We need a 7-pin 12 V trailer socket, the vehicle half of the lighting connector, for towbar fitters and caravan dealers. Plan on 100,000 a year. It mates with ISO 1724 type N plugs. Take the plug's barrel as 36 mm outside and 32 mm inside, with a 4 mm slot along its underside and its contacts ending level with its front edge. The contacts are 5 mm, six on a 20.4 mm circle and one in the centre. With the lid's hinge at twelve o'clock, our side has female contacts at twelve, four, six and ten, and male ones at two, eight and the centre. The plug also has a shoulder to hold it by, on a 28 mm neck about 40 mm out from the socket.

It goes on a towbar plate with three M5 bolts on a 56 mm circle, at two, six and ten o'clock, pulled up to about 6.5 kN each. The plate has a 25 mm hole for a 10 to 11 mm cable. With the lid shut, stay inside an 85 mm circle round the plug's axis and within 60 mm of the plate. Keep it under 150 g. Each pole carries 10 A on cores up to 2.5 mm², and the fitter wires it at the car with ordinary hand tools. The lid should open at least 100 degrees, need no more than 5 N at its edge, shut by itself and keep the plug from shaking out. Allow for 100 N on the plug, in or out, and a 50 N shove on the lid at either end of its travel.

It lives in spray, dirt and road salt, from minus 40 to 85 °C. We want IP44 with the lid shut. We do our own assembly and testing, and have the usual suppliers for castings, mouldings, pressings, machined and turned parts, springs, rubber, plating and fasteners.

**Design reasoning**

**What the plate and the plug settle**

The plug fixes the middle of this socket and the bolts fix its outside. Between them I need a shell, something to insulate seven current paths, and a lid. The loads are 100 N along the plug, 50 N on the lid, and 6.5 kN at each bolt, which is much the largest.

That bolt load chooses the shell. A moulded plastic shell would be light and rustproof, but it would creep under the bolts unless each hole had a metal sleeve. I choose die-cast aluminium A380. Each bolt boss ends in a foot 10.2 mm across with a 6.5 mm hole, or 48 mm², so 6.5 kN gives 135 MPa. A bare 9.5 mm pan head bears on 44 mm², or 147 MPa, but one at its smallest, 9.14 mm, bears on only 39 mm². That is about 166 MPa, above a yield of about 160 MPa. So the counterbores are 10.4 mm across at the floor and take 10 mm washers. Even the smallest of these, 9.64 mm across, bears on 46 mm², or 140 MPa. Foot and washer both stay below yield, with little in hand. A bare socket head of 8.5 mm would give about 215 MPa, so the fitting sheet calls for pan heads on washers. The dome alone would leave these counterbores an outer edge of 0.1 mm, so the shoulder is filled out there to 1 mm.

Zinc would cast as well, but it is 2.4 times as dense. I estimate 125 g for the aluminium socket. If the castings were only half of that, zinc would bring the total to about 213 g, against a limit of 150 g.

The shell is 71 mm across, with 1.5 mm main walls and a hollow back. A collar rises from its domed shoulder and guides the plug. The bore is 37.2 mm at the mouth and about 36.7 mm where the barrel stops, so the plug enters easily and still sits steady. A key in the bore starts 4.5 mm ahead of the contacts, so a wrongly turned plug is refused before anything touches.

The hinge could stand outside the skirt, but a 4 mm lug radius there would reach 43.5 mm from the axis, and I have 42.5 mm. I set the hinge into the shoulder, 30.3 mm out. The lugs then fit a circle of about 74 mm.

**Wiring it under a car**

Crimped terminals need a special tool, so each contact gets a clamp screw. The screws lie across the tails, inside the skirt, where no screwdriver reaches. The contact block therefore has to come out for wiring.

Two screws could hold the block, but they are loose parts to drop on the road, and they need tapped holes. I use a bayonet instead. The block goes in from behind and turns 30 degrees, until three claws lie on three ledges and the last claw meets the key. The claws are unevenly spaced, and a low guard in the bore closes the wrong ways in. The ledges are 3.3 mm thick in a 3.5 mm gap, and this 0.2 mm of end play lets a hand turn the block.

Pushing the plug loads the claws: 100 N over about 36 mm² of ledge is 3 MPa. Pulling puts the block's flange against the rear end of the bore. A spring arm 2 mm thick and 20 mm long drops 0.8 mm behind a rib and bars the way back. Its strain is 1.5 × 2 × 0.8 / 20² = 0.6 %, and it carries none of the plug's force. A tab on its tip, pressed inward from behind, frees it.

The block is injection-moulded PA6. Windows through the flange under the claws let the mould form them without slides.

**Seven paths in brass**

A pressed contact would need a separate terminal, and so a joint in every path. I turn each contact in one piece from C360 brass, from wire clamp to mating end. A knurl holds it in the block, and a collar takes the push.

The female contacts are slit into two jaws, with a 4.85 mm waist that grips a 5 mm pin. The males have a 5.2 mm nose on four fingers. The thinnest sections are 4.8 mm² in the jaws and 4.6 mm² in the male's neck, so 10 A is at most 2.2 A/mm². The wire bore is 2.6 mm, and its M2.5 screw runs across it into the far wall, so it clamps thin cores too. The centre tail is 5 mm longer than the others, so that a screwdriver can pass them.

**A lid that shuts itself**

With the hinge on top, the lid's weight helps from the open position, but it gives almost no torque once the lid hangs shut. It needs a spring. I put a coil of 1.1 mm wire round the hinge pin, under a hood on the lid. Its rate is 206,000 × 1.1⁴ / (64 × 6.8 × 10), about 69 N·mm per radian. With 47 degrees of wind when shut, the hook 53 mm away takes 1.1 N. At 110 degrees open it takes 3.6 N, and the wire sees about 1,450 MPa, some 65 % of its strength. More preload would close the lid harder but risks a set.

The lid is a second A380 casting. Its outer rim laps over the collar and an inner ring enters the bore, so spray has to turn twice. A hook with a concave edge drops over the plug's neck, behind the shoulder.

The lid's open stop is a buttress behind the hinge that meets the back of the hood. A 50 N shove at 53 mm acts there on an arm of 6 to 7 mm, so the stop and the pin each see up to about 450 N. The pin is a 2.9 mm brass C260 rivet. In double shear that is 450 / (2 × 6.6) = 34 MPa.

**Closing the back**

With the gasket squeezed, the lid's top stands 51.1 mm from the plate. A rear cover with its own cable gland, 12 mm deep, would bring that to 61.5 mm even without a gasket, over the 60 mm limit. So an EPDM gasket closes the hollow back, and its spout, about 19 mm across at the root, hugs the cable inside the plate's 25 mm hole. The gasket is 2 mm thick and the metal feet project 1.6 mm. That fixes the squeeze at 20 % and keeps rubber out of the bolted joint. Four slots in the lowest edge, 4 mm high, drain whatever gets in. They are 0.8 mm wide, because one wide notch would let in the 1 mm test wire of IP44.

**Making and assembling**

At 100,000 a year, dies and moulds are justified. Both castings draw along the plug's axis, with draft on their walls, and only the hinge holes are drilled. They are tumbled and left bare. The contacts are turned from bar, slit and cross-tapped. The rivet is cold-headed, the spring is coiled and zinc-flake coated, and the gasket is compression-moulded. Only the terminal screws are bought.

1. Press the seven contacts into the block from the front, with their cross holes outward, and start the screws.
2. Set the lid between the lugs, and hold the wound spring in place with a fork.
3. Push the hinge pin through and flare its end, leaving the lid free.
4. Put the block in from behind and turn it until the latch drops.
5. Stretch the gasket over the feet.

**Check against the brief**

- Plug and bolt pattern: met on the sizes given. Those are nominal, so I want them checked against ISO 1724 before tools are cut.
- 85 mm circle: met with the lid shut, about 74 mm over the lugs.
- 60 mm from the plate: met, 51.1 mm.
- 150 g: met on an estimate of 125 g with the gasket. My own aim was 110 g, which I overshoot.
- 10 A and 2.5 mm² cores: the bore is met, 2.6 mm for a stranded core of about 2.2 mm. Whether the section is enough at 2.2 A/mm² depends on the temperature rise, which is to be tested.
- Wiring with hand tools: the clamp screws are met; reaching the latch and turning the block at the car are to be tested.
- Lid opening: met, 110 degrees against 100. Lid force: met, 1.1 to 3.6 N from the spring against 5 N. Shutting by itself is to be tested with dirt in the hinge, because 1.1 N is light.
- Holding the plug: to be tested with real plugs.
- 100 N on the plug: bearing on the ledges is met, 3 MPa against some 40 MPa for moist PA6. The bending of the claws and flange, also at 85 °C, is still to be worked out; the grip of the knurls is to be tested.
- 50 N on the lid: the pin's shear is met, 34 MPa against 200 MPa or more for C260; its bending, the ears, the lugs, the hood and both stops are to be tested.
- Bolt load: bearing pressure is met, with little in hand: 135 MPa under the feet and at most 140 MPa under 10 mm washers, against a yield of about 160 MPa. A bare pan head at its smallest would miss it, at about 166 MPa, so the fitting sheet calls for the washers. The joint is still to be tested, with pan heads on washers only.
- IP44: the drain's slots, 0.8 mm wide, are too narrow for the 1 mm test wire. Whether they still drain, clean or dirty, is to be tested, as surface tension can hold water in so narrow a gap. Keeping out spray is to be tested, as the lid has no soft seal.
- Temperature and salt: to be tested, especially bare aluminium against brass. Salt eats A380 faster beside brass and could seize the hinge, so a coating for the castings and the pin has to be settled before release.

Some weak spots are my own trade-offs, and they stay open. The collar's rim, the lid's rim and the outer edges of the counterbores are only 1 mm thick. Nothing clamps the cable, so a tug reaches the terminals; a cable clamp must be added. I estimate 96 N to push a tight plug home, close to the 100 N allowed, and on a full 5 mm pin the jaws come near yield at the mouth. The sleeves' waist must be opened a little to ease both, and the new grip worked out. Both need a plugging-life test.

design.py (build123d, millimetres) builds the pieces and their assembly, and ends with product, the parts list, where each made piece names the folder of its shop programs. Its other words: bodies: what moves as one, the first standing still; joins: how the copies of a body hold; joints: a tree, each at 0 in the pose drawn; holds_by: the pair that keeps a setting, or hand, or load; flexible: thin and springy; stops: copies that meet at the end of a range; springs: their two ends; order: each copy with the way it comes from, and how far; show: about six seconds of the product at work; stands: false if it is held, hung or bolted down; mounted: what a wall, door or bench holds; set: formed after fitting; carries: the load of its use; yearly: how many are made in a year; spec: the ratings, loads, sizes and flows of such a product; turn: leaves its place by turning.

FILE: design.py
"""Seven-pin 12 V trailer socket, ISO 1724 type N, with a sprung lid."""
from math import asin, atan2, degrees, hypot, radians, sin, sqrt, tan

from build123d import *


DRAFT, CORE_DRAFT, RECESS_DRAFT, LUG_DRAFT, MOULD_DRAFT = 1.5, 2, 3, 1, 0.8
EDGE_R, CORNER_R, CHAMFER = 0.6, 1, 0.2

# Body: z = 0 is its rear face, the hinge lies toward +y
BODY_R, SKIRT_R, SKIRT_H = 35.5, 34.6, 24
DOME_R, DOME_Z = 23, 42
COLLAR_R, COLLAR_Z, COLLAR_FOOT_R = 19.6, 45, 20.6  # rim a full 1 mm thick
BORE_R, SEAT_R = 18.6, 18.25  # 0.6 mm of play or more on the barrel of an ISO 1724 plug, taken as a nominal 36 mm
FLAT_Z, FLAT_ANGLE, POCKET_W, POCKET_R, POCKET_CORNER = 30, 45, 11, 21.2, 1.5
BOLT_R, BOLT_ANGLE, BOLT_D = 28, 30, 5.5  # three M5 bolts, as on an ISO 1724 towbar plate
CBORE_D, CBORE_RIM, CBORE_Z, WAIST_Z = 10.4, 1, 24, 18  # the floor takes a 10 mm washer; the shoulder is filled out to a full rim
NOTCH_W, NOTCH_H, NOTCHES = 0.8, 4, (-3, -1, 1, 3)  # drain slots, too narrow for the 1 mm test wire of IP44
WALL, ROOM_R, BOSS_D, WEB_W = 1.5, 0.8, 10.2, 6.5  # hollow back with three bolt bosses
FOOT_H = 1.6  # the bosses pass through the gasket and seat on the plate, which squeezes it 20%
KEY_W, KEY_T, KEY_Y, KEY_Z = 3.5, 3, -16.5, 39.5  # key for the slot of the ISO 1724 plug, 4.5 ahead of the contacts

# Bayonet: the insert goes in from behind and turns until its three claws lie on ledges and the last one meets the key
CLAW_ANGLES, CLAW_SPAN, TWIST = (30, 150, 252), 25, 30
LEDGE_R, LEDGE_Z, LEDGE_SPAN = 15.8, 24.5, 28
SEAT_Z, RAMP_Y, RAMP_ANGLE = 21, -2, 15  # a ramp on each ledge leads its claw on
END_PLAY = 0.2  # between the flange and the rear end of the bore, so that the insert turns by hand
GUARD_R, GUARD_ANGLE, GUARD_SPAN = 16, 304, 80  # a low guard runs on from the third ledge and leaves the claws only one way in
LATCH_ANGLE, LATCH_X, LATCH_T, LATCH_L, LATCH_TIP = 340, 23, 2, 20, -11  # a spring arm on the flange bars the way back
THUMB_W, THUMB_H = 3, 6  # pressed inward from behind, this tab frees the arm
CATCH, CATCH_L, CATCH_Z = 0.8, 3, 16  # the arm drops behind a rib of the body
TUBE_R, TUBE_Z = SEAT_R + WALL, SEAT_Z + END_PLAY

# Hinge
HINGE_Y, HINGE_Z, HINGE_D = 30.3, 40, 3
LUG_IN, LUG_OUT, LUG_R, LUG_SLOPE, LUG_RAMP = 9.1, 11.1, 4, 25, 8
RIB_W, RIB_Z, STEP_W, STEP_X, STEP_Y = 1.2, 37.5, 3, -7.2, 23
STOP_W, STOP_Y, SWING_R = 8, 36, 8  # buttress that stops the open lid, clear of its heel
POSE_ANGLE, OPEN_ANGLE = 92, 110

# Lid: z = 0 is the edge of its rim
LID_R, RIM_T, RIM_H, GROOVE_Z, GROOVE_DRAFT = 21.7, 1, 3.3, 2.5, 6
LID_H, CROWN_R, CROWN_Z = 7, 16, 6  # domed outside
RING_R, RING_Z, DISH_R, DISH_Z = 16.8, 0.7, 14.7, 4.6
HOOK_W, HOOK_Y, HOOK_T, HOOK_H, HOOK_CORNER = 27.5, -22.9, 2.1, 2.9, 1.5
HOOK_DROP, HOOK_ARC, HOOK_APEX = 10.5, 14.8, -3.7
EAR_IN, EAR_OUT, EAR_R, ROOT_Y = 7, 8.6, 3.8, 22.6
HOOD_GAP, HOOD_T, HEEL_L, HEEL_X = 3.7, 1.7, 5.6, -3.5
HOOD_H, ROOT_R = 5.5, 3  # a deep hood with a round root bears a hand on the open lid
TAB_X, TAB_W, TAB_L, TAB_DROP = 5.6, 3.6, 1.8, 1
PAD_R, PAD_DEPTH, PAD_TALL, PAD_WIDE, PAD_CORNER = 9.5, 0.4, (7.4, 8.2), (8.4, 6.6), 3.2
EYE_Z, HOOD_Y = HINGE_Z - (COLLAR_Z - GROOVE_Z), HINGE_Y + HOOD_GAP + HOOD_T

# Hinge pin and lid spring
PIN_D, PIN_HEAD_D, PIN_HEAD_H = 2.9, 4.4, 0.7
FLARE_D, FLARE_T = 4.2, 0.4
PIN_HOLLOW_D, PIN_HOLLOW = 1.8, 2
WIRE_D, COIL_R, COIL_PITCH, COILS = 1.1, 3.4, 1.2, 10
LID_LEG, BODY_LEG_ANGLE = 6.6, 31  # one leg lies on the heel, the other leans on the collar
TIP_R, TIP_ANGLE, TIP_L = 1.6, 85, 1  # the end of the lid's leg is turned up
BODY_LEG, PRELOAD = 13.5, 47  # leg down to the collar's foot; degrees of wind with the lid shut, for 1.1 N at the hook
COIL_LIFT = COIL_R - (WIRE_D + PIN_D) / 2  # the heel pushes the coil off centre, against the pin

# Insert, at the body's heights
CONTACT_R, SLEEVE_ANGLES, PIN_ANGLES = 10.2, (90, 150, 270, 330), (30, 210)  # pattern of ISO 1724 type N
SHROUD_D, SHROUD_BORE, SHROUD_Z, WEB_R = 9.9, 8.4, 35.5, 11.2
SHELF_Z, SCOOP_D, SCOOP_X, SCOOP_Y, SCOOP_Z = 26.5, 5, 15.5, -1, 20  # the plug's barrel stops on the claws, level with the shelf
FLANGE_Z, FLOOR_Z, PLAY = 18, 22, 0.25
CORING_R, CORING_D, TAIL_BOSS_D = 12.9, 2.6, 8.8  # corings, and a boss that steadies and covers the centre tail

# Contacts: z = 0 is the underside of the collar
CONTACT_L, MATING_D = 13, 5  # pins and sleeves for the ISO 1724 plug, taken as a nominal 5 mm
SLEEVE_D, SLEEVE_BORE, SLEEVE_DRILL, SLEEVE_DEPTH, JAW_L, JAW_GAP = 5.8, 5.15, 4.7, 12, 11.7, 0.8  # thin, deeply slit jaws
MOUTH_D, MOUTH_BORE, MOUTH_L = 6, 5.35, 0.6
GRIP_D, GRIP_BORE, GRIP_L = 5.5, MATING_D - 0.15, 0.3  # the jaws close in behind the mouth and grip the plug's pin; turned so, not pinched
NOSE_D, NOSE_R, SLIT_W = MATING_D + 0.2, 2.2, 0.6
NECK_D, NECK_Z, SHANK_D, PIN_SLIT = 3.2, 8.4, 4, 12  # four tapered fingers give 0.13 each in the plug's sleeve
SHOULDER_D, SHOULDER_H, SOCKET_D = 7, 0.8, 6.2
KNURL_D, KNURL_LEAD = 6.3, 0.6  # a diamond knurl, whose crests rise to 6.5 and bite into the insert, is drawn plain
TAIL_D, TAIL_L, CENTRE_TAIL_L = 6, 9, 14
CORE_D, CORE_DEPTH = 2.6, 7  # bore for 2.5 mm2
SCREW_D, TAP_DRILL, SCREW_L, SCREW_UP, DRILL_POINT = 2.5, 2.05, 5, 2.3, 140
TAP_X, TAP_DRILL_X = -1.5, -2.2  # tapped across the wire bore, so that the screw shuts it
KNURL_L = FLOOR_Z - FLANGE_Z

# Gasket, packed with the socket and drawn fitted but unsqueezed: z = 0 is the body's rear face
GASKET_R, GASKET_T, MEMBRANE_T, BEAD_W = 35, 2, 0.9, 2
CABLE_D, GASKET_FOOT_D = 9, BOSS_D - 0.5  # stretched over a cable of 10 to 11 mm and over the feet
SPOUT_D, SPOUT_L, SPOUT_T, SPOUT_GRIP = 18, 6, 1.2, 3  # a funnel through the plate's hole ends the sheath 13 behind the terminals


def lean(height, angle=DRAFT):
    """How far a drafted face runs in over a height."""
    return height * tan(radians(angle))


HEEL_IN = HOOD_GAP + lean(HOOD_H - WALL - EYE_Z + HEEL_L, CORE_DRAFT)
HEEL_OUT = HOOD_GAP + HOOD_T - lean(HEEL_L - EYE_Z)
PIN_GRIP = 2 * (LUG_OUT + lean(PIN_HEAD_D / 2, LUG_DRAFT))
LID_LEG_SPLAY = degrees(atan2(HEEL_IN, HEEL_L) - asin((PIN_D / 2 + WIRE_D) / hypot(HEEL_IN, HEEL_L)))
COIL_ANGLE = 360 * COILS - 180 - BODY_LEG_ANGLE + POSE_ANGLE - LID_LEG_SPLAY
COIL_L = COIL_PITCH * COIL_ANGLE / 360
HUB_R = LEDGE_R - PLAY
CLAWS = [Rotation(0, 0, a) for a in CLAW_ANGLES]
BOLTS = [Rotation(0, 0, BOLT_ANGLE + 120 * k) * Location((BOLT_R, 0, 0)) for k in range(3)]


def turned(*outline):
    """A solid of revolution about z, from its outline of (radius, height)."""
    with BuildPart() as solid:
        with BuildSketch(Plane.XZ):
            Polygon(*outline, align=None)
        revolve(axis=Axis.Z)
    return solid.part


def drafted(width, length, z0, z1, at=(0, 0), draft=DRAFT):
    """A block of width x length at z0 that narrows toward z1."""
    with BuildPart() as solid:
        with BuildSketch(Plane.XY.offset(z0)), Locations(at):
            Rectangle(width, length)
        extrude(amount=z1 - z0, taper=draft)
    return solid.part


def sector(span, z0, z1, draft):
    """A wedge of so many degrees about +x that narrows toward z1."""
    with BuildPart() as solid:
        with BuildSketch(Plane.XY.offset(z0)):
            Polygon((0, 0), *[Vector(BODY_R, 0).rotate(Axis.Z, a) for a in (-span / 2, 0, span / 2)], align=None)
        extrude(amount=z1 - z0, taper=draft)
    return solid.part


def both_sides(*half):
    """An outline and its mirror image."""
    return [*half, *[(-x, z) for x, z in reversed(half)]]


def lid_place(angle):
    """The lid on the body, opened by an angle."""
    return Location((0, HINGE_Y, HINGE_Z), (-angle, 0, 0)) * Location((0, -HINGE_Y, -EYE_Z))


def dome(wall=0):
    """Skirt and shoulder, or the room inside their wall."""
    skirt, top = (SKIRT_R - wall, SKIRT_H), (DOME_R - wall / 2, DOME_Z - wall)
    with BuildPart() as solid:
        with BuildSketch(Plane.XZ.rotated((0, 0, -90))):
            with BuildLine():
                Polyline(top, (0, DOME_Z - wall), (0, 0), (BODY_R - wall, 0), skirt)
                TangentArc(skirt, top, tangent=(SKIRT_R - BODY_R, SKIRT_H))
            make_face()
        revolve(axis=Axis.Z)
    return solid.part


def recesses(wall=0):
    """The wide flat, the two bolt pockets and the gap for the hinge, or these with their wall."""
    floor = Plane.XY.offset(FLAT_Z - wall)
    with BuildPart() as cut:
        with BuildSketch(floor), Locations((0, wall / sin(radians(FLAT_ANGLE)))):
            Polygon((0, 0), *[Vector(0, -2 * BODY_R).rotate(Axis.Z, a) for a in (-FLAT_ANGLE, FLAT_ANGLE)], align=None)
        with BuildSketch(floor), PolarLocations((POCKET_W if wall else POCKET_R) + BODY_R / 2, 2, BOLT_ANGLE, 240):
            RectangleRounded(BODY_R, POCKET_W + 2 * wall, POCKET_CORNER)
        with BuildSketch(floor), Locations((0, HINGE_Y)):
            Rectangle(2 * (LUG_IN - lean(HINGE_Z - FLAT_Z, RECESS_DRAFT) + wall), BODY_R)
        extrude(amount=COLLAR_Z - FLAT_Z + wall, taper=-RECESS_DRAFT)
    return cut.part


def hollow_back():
    with BuildPart() as room:
        add(dome(WALL))
        add(recesses(WALL), mode=Mode.SUBTRACT)
        add(turned((0, TUBE_Z), (TUBE_R, TUBE_Z), (TUBE_R + lean(COLLAR_Z - TUBE_Z), COLLAR_Z), (0, COLLAR_Z)), mode=Mode.SUBTRACT)
        # A web from each boss to the skirt, which leaves the drain free, and the wall round each counterbore
        for bolt, foot in zip(BOLTS, (0, 0, NOTCH_H + WALL)):
            for z, width in ((foot, WEB_W), (CBORE_Z - WALL, CBORE_D + 2 * WALL)):
                with BuildSketch(Plane(bolt).offset(z)), Locations((BOSS_D / 2, 0)):
                    SlotCenterToCenter(BOSS_D, width)
                extrude(amount=FLAT_Z - z, taper=-CORE_DRAFT, mode=Mode.SUBTRACT)
        fillet(room.edges().filter_by(lambda e: e.center().Z > FLAT_Z - 1), ROOM_R)
        with Locations(Rotation(0, 0, LATCH_ANGLE)):  # the rib for the insert's latch
            at = (LATCH_X - CATCH + CATCH_L / 2, LATCH_TIP - PLAY - LATCH_T / 2)
            add(drafted(CATCH_L, LATCH_T, CATCH_Z, FLAT_Z, at, -DRAFT), mode=Mode.SUBTRACT)
    return room.part


def drain_slots():
    return [drafted(NOTCH_W, 3 * WALL, 0, NOTCH_H, (x, -BODY_R)) for x in NOTCHES]


def make_body(drilled=True):
    with BuildPart() as lugs:
        with BuildSketch(Plane.YZ):
            with BuildLine():
                eye = CenterArc((HINGE_Y, HINGE_Z), LUG_R, LUG_DRAFT, 90 + LUG_SLOPE - LUG_DRAFT)
                toe = eye @ 1 + (eye % 1) * LUG_RAMP
                Polyline(eye @ 1, toe, (toe.X, 0), eye @ 0 + (lean(HINGE_Z, LUG_DRAFT), -(eye @ 0).Y), eye @ 0)
            make_face()
        extrude(amount=2 * LUG_OUT)
        add(drafted(LUG_OUT / 2, 4 * BODY_R, 0, 2 * HINGE_Z, (0.75 * LUG_OUT + lean(HINGE_Z, LUG_DRAFT), 0), LUG_DRAFT), mode=Mode.INTERSECT)
        fillet(lugs.faces().sort_by(Axis.X)[-1].edges().filter_by(lambda e: e.center().Y > toe.X + 1 and e.center().Z > 1), EDGE_R)
        mirror(about=Plane.YZ)
    with BuildPart() as stop:  # the buttress meets the back of the hood; a rib ties it to the collar
        add(drafted(STOP_W, STOP_Y - HINGE_Y, 0, HINGE_Z, (0, (STOP_Y + HINGE_Y) / 2), LUG_DRAFT))
        split(bisect_by=Plane(lid_place(OPEN_ANGLE) * Location((0, HOOD_Y, 0), (DRAFT - 90, 0, 0))))
        add(drafted(RIB_W + 2 * lean(RIB_Z - FLAT_Z), 2 * SWING_R, FLAT_Z, RIB_Z, (0, HINGE_Y + WALL - SWING_R)))
        with Locations((0, HINGE_Y, HINGE_Z)):
            Cylinder(SWING_R, STOP_W, rotation=(0, 90, 0), mode=Mode.SUBTRACT)
    with BuildPart() as ledge:
        add(turned((LEDGE_R, TUBE_Z), (BORE_R, TUBE_Z), (BORE_R, LEDGE_Z), (LEDGE_R + lean(LEDGE_Z - TUBE_Z), LEDGE_Z)))
        add(sector(LEDGE_SPAN, TUBE_Z, LEDGE_Z, DRAFT), mode=Mode.INTERSECT)
        split(bisect_by=Plane(Location((0, RAMP_Y, LEDGE_Z), (RAMP_ANGLE, 0, 0))), keep=Keep.BOTTOM)
    with BuildPart() as guard:
        add(turned((GUARD_R, TUBE_Z), (BORE_R, TUBE_Z), (BORE_R, TUBE_Z + WALL), (GUARD_R + lean(WALL), TUBE_Z + WALL)))
        add(sector(GUARD_SPAN, TUBE_Z, LEDGE_Z, DRAFT).rotate(Axis.Z, GUARD_ANGLE), mode=Mode.INTERSECT)
    with BuildPart() as body:
        add([dome(), lugs.part])
        curves = body.edges().filter_by(GeomType.BSPLINE)
        fillet(curves.filter_by(lambda e: abs(e.center().X) > LUG_OUT and e.center().Z > FLAT_Z and e.length > LUG_RAMP), CORNER_R)
        add(recesses(), mode=Mode.SUBTRACT)
        curves = body.edges().filter_by(GeomType.BSPLINE)
        fillet(curves.filter_by(lambda e: abs(e.center().X) > LUG_OUT + 3 and e.center().Z > HINGE_Z - LUG_R + 0.5), EDGE_R)
        # Collar, with the lid's stop and the step beside the spring's leg
        add(turned((0, FLAT_Z), (COLLAR_FOOT_R, FLAT_Z), (COLLAR_R, COLLAR_Z), (0, COLLAR_Z)))
        fillet(body.edges(Select.NEW).filter_by(lambda e: e.center().Y < -COLLAR_R / 2 and e.center().Z < DOME_Z - 1), EDGE_R)
        add([stop.part, drafted(STEP_W, STEP_Y, FLAT_Z, RIB_Z, (STEP_X - STEP_W / 2, STEP_Y / 2))])
        add([hollow_back(), *drain_slots()], mode=Mode.SUBTRACT)
        # Plug bore, with the ledges, the key and the guard
        add(turned((0, TUBE_Z), (SEAT_R, TUBE_Z), (BORE_R, COLLAR_Z), (0, COLLAR_Z)), mode=Mode.SUBTRACT)
        with Locations(*CLAWS):
            add(ledge.part)
        add([drafted(KEY_W, KEY_T, TUBE_Z, KEY_Z, (0, KEY_Y - KEY_T / 2)), guard.part])
        # Bosses with counterbored bolt holes, cored from both sides, and a rim that fills out the shoulder
        r, seat, flare = BOLT_D / 2, CBORE_D / 2, lean(FLAT_Z - CBORE_Z)
        top = seat + flare
        with Locations(*BOLTS):
            add(turned((0, -FOOT_H), (BOSS_D / 2, -FOOT_H), (BOSS_D / 2 + lean(CBORE_Z + FOOT_H, MOULD_DRAFT), CBORE_Z),
                       (top + CBORE_RIM + flare, CBORE_Z), (top + CBORE_RIM, FLAT_Z), (0, FLAT_Z)))
            add(turned((0, -FOOT_H), (r + lean(WAIST_Z + FOOT_H), -FOOT_H), (r, WAIST_Z), (r + lean(CBORE_Z - WAIST_Z), CBORE_Z),
                       (seat, CBORE_Z), (top, FLAT_Z), (0, FLAT_Z)), mode=Mode.SUBTRACT)
        if drilled:
            with Locations((0, HINGE_Y, HINGE_Z)):
                Cylinder(HINGE_D / 2, BODY_R, rotation=(0, 90, 0), mode=Mode.SUBTRACT)
    return body.part


def dish(extra=0):
    """The room inside the lid's ring, under a domed floor."""
    with BuildPart() as solid:
        with BuildSketch(Plane.XZ) as section:
            with BuildLine():
                top, edge = (0, LID_H - WALL + extra), (DISH_R, DISH_Z + extra)
                Polyline(top, (0, 0), (RING_R, 0), (RING_R, RING_Z), (RING_R - RIM_T, RING_Z), edge)
                TangentArc(top, edge, tangent=(1, 0))
            make_face()
            fillet(section.vertices().sort_by_distance(edge)[0], EDGE_R)
        revolve(axis=Axis.Z)
    return solid.part

def make_lid(drilled=True):
    with BuildPart() as hook:  # its concave edge drops over the neck of the plug, behind a shoulder
        for depth, height in ((-HOOK_Y - DISH_R, HOOK_H), (HOOK_T, -HOOK_DROP)):
            with BuildSketch() as plan, Locations((0, HOOK_Y + depth / 2)):
                Rectangle(HOOK_W, depth)
                fillet(plan.vertices().group_by(Axis.Y)[0], HOOK_CORNER)
            extrude(amount=height, taper=DRAFT)
        fillet(hook.edges().group_by(Axis.Z)[-1].sort_by(Axis.Y)[:-1], HOOK_CORNER - CHAMFER)
        with BuildSketch(Plane.XZ), Locations((0, HOOK_APEX - HOOK_ARC)):
            Circle(HOOK_ARC)
        extrude(amount=2 * LID_R, mode=Mode.SUBTRACT)
    with BuildPart() as hood:  # two ears, roofed over the spring and ending in the heel
        roof, tip, knee = HOOD_H - WALL, EYE_Z - HEEL_L, (HINGE_Y - 2, EYE_Z - EAR_R)
        with BuildSketch(Plane.YZ) as ear:
            Polygon((DISH_R, 0), (ROOT_Y, 0), (ROOT_Y + CHAMFER, -TAB_DROP), knee, (HINGE_Y + HEEL_OUT - 2, tip), (HINGE_Y + HEEL_OUT, tip),
                    (HOOD_Y, 0), (HOOD_Y - lean(HOOD_H), HOOD_H), (DISH_R, HOOD_H), align=None)
            fillet(ear.vertices().sort_by_distance(knee)[0], 2 * EAR_R)
            fillet(ear.vertices().sort_by_distance((HOOD_Y, HOOD_H))[0], EDGE_R)
        extrude(amount=2 * EAR_OUT, both=True)
        with BuildSketch(Plane.XZ):
            Polygon(*both_sides((EAR_OUT - lean(LID_R, LUG_DRAFT), -LID_R), (EAR_OUT, 0), (EAR_OUT - lean(LID_H), LID_H)), align=None)
        extrude(amount=-2 * HINGE_Y, mode=Mode.INTERSECT)
        with BuildSketch(Plane.XY.offset(roof)):
            Polygon(*both_sides((EAR_IN, ROOT_Y - CHAMFER), (EAR_IN, HINGE_Y + HOOD_GAP)), align=None)
        extrude(amount=-LID_R, taper=-CORE_DRAFT, mode=Mode.SUBTRACT)
        fillet(hood.edges(Select.LAST).group_by(Axis.Z)[-1].sort_by(Axis.Y)[0], ROOT_R)
        with BuildSketch(Plane.XZ):  # notch for the spring's body leg
            side, run = EAR_IN + lean(roof - EYE_Z, CORE_DRAFT), lean(LID_R, CORE_DRAFT)
            Polygon((HEEL_X, EYE_Z), (-side, EYE_Z), (-side - run, EYE_Z - LID_R), (HEEL_X + run, EYE_Z - LID_R), align=None)
        extrude(amount=-2 * HINGE_Y, mode=Mode.SUBTRACT)
        add(drafted(TAB_W, TAB_L + RIM_T, roof, -TAB_DROP, (TAB_X, ROOT_Y + (TAB_L - RIM_T) / 2)))
    with BuildPart() as pads:  # seven fields of the terminal map
        with BuildSketch():
            with Locations((0, 0), *[Vector(PAD_R, 0).rotate(Axis.Z, a) for a in (30, 150, 210, 330)]):
                RectangleRounded(*PAD_TALL, PAD_CORNER)
            with Locations((0, PAD_R), (0, -PAD_R)):
                RectangleRounded(*PAD_WIDE, PAD_CORNER)
        extrude(amount=LID_H)
        add(dish(PAD_DEPTH), mode=Mode.INTERSECT)
    with BuildPart() as lid:
        with BuildSketch(Plane.XZ):
            with BuildLine():
                rim = (LID_R - lean(RIM_H, RECESS_DRAFT), RIM_H)
                Polyline((0, LID_H), (0, 0), (LID_R, 0), rim)
                crown = TangentArc((0, LID_H), (CROWN_R, CROWN_Z), tangent=(1, 0))
                TangentArc(crown @ 1, rim, tangent=crown % 1)
            make_face()
        revolve(axis=Axis.Z)
        add([hook.part, hood.part])
        fillet(lid.edges(Select.NEW).filter_by(lambda e: e.center().Y > RING_R and 1 < e.center().Z < RIM_H - 1), CORNER_R)
        add([dish(), pads.part], mode=Mode.SUBTRACT)
        # Groove that lies on the collar
        slope = lean(GROOVE_Z, GROOVE_DRAFT)
        with BuildSketch(Plane.XZ) as groove:
            Polygon((RING_R, 0), (LID_R - RIM_T, 0), (LID_R - RIM_T - slope, GROOVE_Z), (RING_R + slope, GROOVE_Z), (RING_R, RING_Z), align=None)
            fillet(groove.vertices().group_by(Axis.Y)[-1], EDGE_R)
        revolve(axis=Axis.Z, mode=Mode.SUBTRACT)
        if drilled:
            with Locations((0, HINGE_Y, EYE_Z)):
                Cylinder(HINGE_D / 2, LID_R, rotation=(0, 90, 0), mode=Mode.SUBTRACT)
    return lid.part


def make_hinge_pin():
    """A semi-tubular rivet with its tip flared over; z = 0 is under the head."""
    r, head, flare, hollow, end = PIN_D / 2, PIN_HEAD_D / 2, FLARE_D / 2, PIN_HOLLOW_D / 2, -PIN_GRIP - FLARE_T
    with BuildPart() as pin:
        add(turned((0, PIN_HEAD_H), (head, PIN_HEAD_H), (head, 0), (r, 0), (r, -PIN_GRIP), (flare, -PIN_GRIP), (flare, end),
                   (hollow, end), (hollow, end + PIN_HOLLOW), (0, end + PIN_HOLLOW)))
        fillet(pin.edges().filter_by(GeomType.CIRCLE).group_by(SortBy.RADIUS)[-1], CHAMFER)
    return pin.part

def make_lid_spring():
    """A left-hand coil along z from 0, with a leg at each end."""
    with BuildPart() as spring:
        with BuildLine() as path:
            coil = Helix(COIL_PITCH, COIL_L, COIL_R, lefthand=True)
            leg = Line((COIL_R, BODY_LEG, 0), coil @ 0)
            heel = Line(coil @ 1, coil @ 1 + Vector(0, -LID_LEG).rotate(Axis.Z, -COIL_ANGLE))
            tip = JernArc(heel @ 1, heel % 1, TIP_R, -TIP_ANGLE)
            Line(tip @ 1, tip @ 1 + (tip % 1) * TIP_L)
        with BuildSketch(Plane(leg @ 0, z_dir=leg % 0)):
            Circle(WIRE_D / 2)
        sweep(path=path.wire(), is_frenet=True)
    return spring.part


def claw_band(*outline):
    """An outline turned about z and kept to the three claws."""
    with BuildPart() as band:
        with Locations(*CLAWS):
            add(turned(*outline) & sector(CLAW_SPAN, FLANGE_Z, SHELF_Z, MOULD_DRAFT))
    return band.part


def claw_windows():
    """The room under the claws, open through the flange."""
    return claw_band((HUB_R - lean(LEDGE_Z - FLANGE_Z, MOULD_DRAFT), FLANGE_Z), (TUBE_R + 2, FLANGE_Z), (TUBE_R + 1, LEDGE_Z), (HUB_R, LEDGE_Z))


def make_insert():
    places = [(0, 0), *[Vector(CONTACT_R, 0).rotate(Axis.Z, a) for a in SLEEVE_ANGLES + PIN_ANGLES]]
    rise, claw = lean(SHROUD_Z - SEAT_Z, MOULD_DRAFT), SEAT_R - PLAY
    with BuildPart() as latch:  # a straight arm beside the flange, with a tab for the thumb at its tip
        with BuildSketch(Plane.XY.offset(FLANGE_Z)) as arm:
            inner, root = LATCH_X - LATCH_T, LATCH_TIP + LATCH_L
            Polygon((inner, LATCH_TIP), (LATCH_X, LATCH_TIP), (LATCH_X, root + THUMB_W), (WEB_R, root + THUMB_W), (WEB_R, root), (inner, root), align=None)
            fillet([arm.vertices().sort_by_distance((x, y, 0))[0] for x, y in ((inner, root), (LATCH_X, root + THUMB_W))], CORNER_R)
        extrude(amount=SEAT_Z - FLANGE_Z, taper=MOULD_DRAFT)
        add(drafted(LATCH_T, THUMB_W, FLANGE_Z, FLANGE_Z - THUMB_H, (LATCH_X - LATCH_T / 2, LATCH_TIP + THUMB_W / 2)))
    with BuildPart() as insert:
        # Flange, and seven shrouds on a web
        add(turned((0, FLANGE_Z), (TUBE_R, FLANGE_Z), (TUBE_R - lean(SEAT_Z - FLANGE_Z), SEAT_Z), (0, SEAT_Z)))
        add(turned((0, SEAT_Z), (WEB_R + rise, SEAT_Z), (WEB_R, SHROUD_Z), (0, SHROUD_Z)))
        with Locations(*places[1:]):
            add(turned((0, SEAT_Z), (SHROUD_D / 2 + rise, SEAT_Z), (SHROUD_D / 2, SHROUD_Z), (0, SHROUD_Z)))
        fillet(insert.edges().filter_by(GeomType.BSPLINE).filter_by(lambda e: e.bounding_box().max.Z > SHROUD_Z - 1), EDGE_R)
        add(latch.part.rotate(Axis.Z, LATCH_ANGLE))
        # A shelf between the upper claws, on a step with a scoop at each end
        hub = turned((0, SEAT_Z), (HUB_R, SEAT_Z), (HUB_R - rise, SHROUD_Z), (0, SHROUD_Z))
        add(hub & sector(CLAW_ANGLES[1] - CLAW_ANGLES[0], SEAT_Z, SHELF_Z, MOULD_DRAFT).rotate(Axis.Z, 90))
        add(hub & drafted(4 * TUBE_R, TUBE_R, SEAT_Z, LEDGE_Z, (0, TUBE_R / 2), MOULD_DRAFT))
        with Locations((-SCOOP_X, SCOOP_Y), (SCOOP_X, SCOOP_Y)):
            add(turned((0, SCOOP_Z), (SCOOP_D / 2, SCOOP_Z), (SCOOP_D / 2 + rise, SHELF_Z), (0, SHELF_Z)), mode=Mode.SUBTRACT)
        add(claw_band((CONTACT_R, SEAT_Z), (claw, SEAT_Z), (claw - lean(SHELF_Z - SEAT_Z, MOULD_DRAFT), SHELF_Z), (CONTACT_R, SHELF_Z)))
        add(claw_windows(), mode=Mode.SUBTRACT)
        # Seats of the contacts, and the boss round the centre tail
        with Locations(*places):
            add(turned((0, FLANGE_Z), (SOCKET_D / 2, FLANGE_Z), (SOCKET_D / 2, FLOOR_Z), (SHROUD_BORE / 2 - rise, FLOOR_Z),
                       (SHROUD_BORE / 2, SHROUD_Z), (0, SHROUD_Z)), mode=Mode.SUBTRACT)
        end = FLANGE_Z + TAIL_L - CENTRE_TAIL_L
        add(turned((TAIL_D / 2, end), (TAIL_BOSS_D / 2 - rise, end), (TAIL_BOSS_D / 2, FLANGE_Z), (SOCKET_D / 2, FLANGE_Z)))
        # The shelf and the knots between the shrouds are cored from behind
        for spots, end in ((PolarLocations(CORING_R, 2, 60, 120), SHELF_Z - WALL), (PolarLocations(CONTACT_R / sqrt(3), 6), FLOOR_Z)):
            with spots:
                add(turned((0, FLANGE_Z), (CORING_D / 2, FLANGE_Z), (CORING_D / 2 - rise, end), (0, end)), mode=Mode.SUBTRACT)
    return insert.part


def point(diameter):
    """Depth of a drill's cone."""
    return diameter / 2 / tan(radians(DRILL_POINT / 2))


def tail_outline(length):
    """Terminal, knurl and collar of a contact."""
    r = TAIL_D / 2
    return [(0, -length), (r - CHAMFER, -length), (r, CHAMFER - length), (r, -KNURL_L), (KNURL_D / 2, KNURL_LEAD - KNURL_L), (KNURL_D / 2, 0),
            (SHOULDER_D / 2, 0), (SHOULDER_D / 2, SHOULDER_H)]


def terminal_holes(length):
    """The wire bore in a tail, and the blind thread of its screw across it."""
    with BuildPart() as holes:
        with Locations((0, 0, -length)):
            add(turned((0, 0), (CORE_D / 2, 0), (CORE_D / 2, CORE_DEPTH), (0, CORE_DEPTH + point(CORE_D))))
        with Locations(Location((0, 0, SCREW_UP - length), (0, 90, 0))):
            add(turned((0, TAP_DRILL_X - point(TAP_DRILL)), (TAP_DRILL / 2, TAP_DRILL_X), (TAP_DRILL / 2, TAP_X), (SCREW_D / 2, TAP_X), (SCREW_D / 2, TAIL_D), (0, TAIL_D)))
    return holes.part


def make_sleeve():
    floor, lead, grip = CONTACT_L - SLEEVE_DEPTH, CONTACT_L - MOUTH_L, CONTACT_L - MOUTH_L - GRIP_L
    with BuildPart() as sleeve:
        add(turned(*tail_outline(TAIL_L), (SLEEVE_D / 2, SHOULDER_H), (GRIP_D / 2, grip), (MOUTH_D / 2, CONTACT_L), (MOUTH_BORE / 2, CONTACT_L),
                   (GRIP_BORE / 2, lead), (GRIP_BORE / 2, grip), (SLEEVE_BORE / 2, floor), (SLEEVE_DRILL / 2, floor), (0, floor - point(SLEEVE_DRILL))))
        with Locations((0, 0, CONTACT_L)):
            Box(JAW_GAP, SHOULDER_D, 2 * JAW_L, mode=Mode.SUBTRACT)
        add(terminal_holes(TAIL_L), mode=Mode.SUBTRACT)
    return sleeve.part


def make_pin(tail=TAIL_L):
    with BuildPart() as pin:
        add(turned(*tail_outline(tail), (SHANK_D / 2, SHOULDER_H), (NECK_D / 2, NECK_Z), (NOSE_D / 2, CONTACT_L - NOSE_R - CHAMFER),
                   (NOSE_D / 2, CONTACT_L), (0, CONTACT_L)))
        fillet(pin.edges().group_by(Axis.Z)[-1], NOSE_R)
        with Locations((0, 0, CONTACT_L)), PolarLocations(0, 2, 0, 180):
            Box(SHOULDER_D, SLIT_W, 2 * PIN_SLIT, mode=Mode.SUBTRACT)
        add(terminal_holes(tail), mode=Mode.SUBTRACT)
    return pin.part


def make_centre_pin():
    """Its tail is longer, so that a screwdriver passes the others."""
    return make_pin(CENTRE_TAIL_L)


def make_terminal_screw():
    """ISO 7045 M2.5 x 5, bought with a locking patch."""
    with BuildPart() as screw:
        add(turned((0, -SCREW_L), (0.95, -SCREW_L), (SCREW_D / 2, 0.3 - SCREW_L), (SCREW_D / 2, 0), (2.5, 0), (2.5, 1), (2.1, 1.7), (1.4, 2.1), (0, 2.1)))
        with Locations((0, 0, 2.1)), PolarLocations(0, 2, 0, 180):
            Box(2.7, 0.7, 2.8, mode=Mode.SUBTRACT)
    return screw.part


def make_gasket():
    """A membrane with beads under the skirt and round the feet, and a spout for the cable. The drain's slots, lowest on the vehicle, open above it."""
    floor, rim, r, end = MEMBRANE_T - GASKET_T, GASKET_R - BEAD_W, CABLE_D / 2, -GASKET_T - SPOUT_L
    with BuildPart() as gasket:
        add(turned((r, end), (r + SPOUT_T, end), (r + SPOUT_T + CHAMFER, end + SPOUT_GRIP), (SPOUT_D / 2 + SPOUT_T / 2, -GASKET_T), (GASKET_R, -GASKET_T),
                   (GASKET_R, 0), (rim, 0), (rim - CHAMFER, floor), (SPOUT_D / 2, floor), (r + CHAMFER, end + SPOUT_GRIP)))
        with Locations(*BOLTS):
            add(turned((0, floor), (GASKET_FOOT_D / 2 + BEAD_W, floor), (GASKET_FOOT_D / 2 + BEAD_W - CHAMFER, 0), (0, 0)))
            Hole(GASKET_FOOT_D / 2)
    return gasket.part


def contact_place(angle, radius=CONTACT_R):
    """A contact on the floor of its shroud, with its screw facing outward."""
    return BASE * Rotation(0, 0, angle) * Location((radius, 0, FLOOR_Z))


def screw_place(tail):
    """A terminal screw on its contact, run in to the edge of the wire bore."""
    return Location((CORE_D / 2 + SCREW_L, 0, SCREW_UP - tail), (0, 90, 0))


BASE = Location((0, 0, GASKET_T + SPOUT_L))
HINGE = BASE * Location((0, HINGE_Y, HINGE_Z))
COIL_AXIS = Vector(0, COIL_LIFT, 0).rotate(Axis.X, 180 - POSE_ANGLE + LID_LEG_SPLAY)
SPRING = HINGE * Location(COIL_AXIS, (-BODY_LEG_ANGLE, 0, 0)) * Plane((-COIL_L / 2, 0, 0), x_dir=(0, -1, 0), z_dir=(1, 0, 0)).location

if __name__ == "__main__":
    sleeve, pin, screw = make_sleeve(), make_pin(), make_terminal_screw()
    assembly = Compound(children=[
        BASE * make_body(),  # Body-1
        BASE * lid_place(POSE_ANGLE) * make_lid(),  # Lid-1
        HINGE * Location((PIN_GRIP / 2, 0, 0), (0, 90, 0)) * make_hinge_pin(),  # Hinge pin-1
        SPRING * make_lid_spring(),  # Lid spring-1
        BASE * make_insert(),  # Insert-1
        *[contact_place(a) * sleeve for a in SLEEVE_ANGLES],  # Sleeve
        *[contact_place(a) * pin for a in PIN_ANGLES],  # Pin
        contact_place(0, 0) * make_centre_pin(),  # Centre pin-1
        *[contact_place(a) * screw_place(TAIL_L) * screw for a in SLEEVE_ANGLES + PIN_ANGLES],  # Terminal screw
        contact_place(0, 0) * screw_place(CENTRE_TAIL_L) * screw,  # Terminal screw-7
        BASE * make_gasket(),  # Gasket-1
    ])

PLUG_FORCE, HAND_FORCE = 100, 50  # newtons on the plug, in or out, and on the lid against its stops
CONTACTS = ["Sleeve-1", "Sleeve-2", "Sleeve-3", "Sleeve-4", "Pin-1", "Pin-2", "Centre pin-1"]
LID_LEG_TIP = SPRING * Rotation(0, 0, -COIL_ANGLE) * Location((COIL_R, -LID_LEG, COIL_L))
BODY_LEG_TIP = SPRING * Location((COIL_R, BODY_LEG, 0))

product = {
    "name": "7-pin 12 V trailer socket",
    "yearly": 100000,
    "pieces": {
        "Body": {"folder": "body", "material": "aluminium A380", "finish": "aluminium"},
        "Lid": {"folder": "lid", "material": "aluminium A380", "finish": "aluminium"},
        "Hinge pin": {"folder": "hinge_pin", "material": "brass C260", "finish": "brass", "set": True},
        # Patented wire, EN 10270-1 DH; the bake of its zinc flake coat is its stress relief
        "Lid spring": {"folder": "lid_spring", "material": "spring steel", "finish": "steel", "flexible": True},
        "Insert": {"folder": "insert", "material": "PA6", "finish": "black plastic"},
        "Sleeve": {"folder": "sleeve", "material": "brass C360", "finish": "brass"},
        "Pin": {"folder": "pin", "material": "brass C360", "finish": "brass"},
        "Centre pin": {"folder": "centre_pin", "material": "brass C360", "finish": "brass"},
        "Terminal screw": {"bought": "ISO7045 M2.5x5"},
        "Gasket": {"folder": "gasket", "material": "rubber EPDM", "finish": "black rubber"},
    },
    "bodies": {"socket": ["Body-1"], "lid": ["Lid-1"]},
    # The gasket is only stretched over the feet; the fitter's bolts clamp it against the plate
    "joins": [["Hinge pin-1", "Body-1", "stake"], ["Insert-1", "Body-1", "snap"], ["Gasket-1", "Body-1", "press"],
              *[[contact, "Insert-1", "press"] for contact in CONTACTS]],
    "joints": [{"name": "lid", "type": "hinge", "on": "socket", "moves": "lid", "at": HINGE.position, "axis": [-1, 0, 0],
                "range": [-POSE_ANGLE, OPEN_ANGLE - POSE_ANGLE], "holds_by": "posed"}],  # let go, the lid springs shut
    "stops": [{"joint": "lid", "at": at, "between": ["Lid-1", "Body-1"]} for at in (-POSE_ANGLE, OPEN_ANGLE - POSE_ANGLE)],
    "springs": [{"copy": "Lid spring-1", "from": ["socket", BODY_LEG_TIP.position], "to": ["lid", LID_LEG_TIP.position]}],
    "order": [
        {"group": "contact block", "steps": [
            {"put": ["Insert-1"]},
            {"put": CONTACTS, "from": [0, 0, 1], "travel": 35},  # a nest sets each cross hole outward; hollow punches bear on the collars
            *[{"put": [f"Terminal screw-{n}"], "from": Vector(1, 0).rotate(Axis.Z, a), "travel": 20}
              for n, a in enumerate((*SLEEVE_ANGLES, *PIN_ANGLES, 0), 1)]]},
        {"put": ["Body-1"]},
        {"put": ["Lid-1"], "from": [0, 1, 0], "travel": 30},
        {"put": ["Lid spring-1"], "from": [0, -0.5, 1], "travel": 20},  # a fork holds it wound until the pin is through
        {"put": ["Hinge pin-1"], "from": [1, 0, 0], "travel": 30},
        # To wire it, centre terminal first, the fitter presses the latch, turns the block back and draws it out
        {"put": ["@contact block"], "turn": {"at": [0, 0, 0], "axis": [0, 0, 1], "angle": -TWIST}, "from": [0, 0, -1], "travel": 40},
        {"put": ["Gasket-1"], "from": [0, 0, -1], "travel": 10},
    ],
    "show": [{"move": {"lid": -POSE_ANGLE}, "seconds": 1.2}, {"move": {"lid": OPEN_ANGLE - POSE_ANGLE}, "seconds": 2},
             {"move": {"lid": -POSE_ANGLE}, "seconds": 0.8}, {"move": {"lid": 0}, "seconds": 2}],
    "stands": False,
    "mounted": ["Body-1"],  # hinge up, by three M5 pan-head bolts on 10 mm washers, with self-locking nuts, which are not in the pack
    "carries": [{"on": ["Insert-1"], "newtons": PLUG_FORCE}],
    "spec": {"volts": 12, "grams": 110, "size": [2 * BODY_R, None, None], "mates": [["Body-1", "PCD 56"]],
             "loads": [{"joint": "lid", "newtons": HAND_FORCE}, *[{"on": "Insert-1", "newtons": PLUG_FORCE, "way": [0, 0, way]} for way in (-1, 1)]]},
}
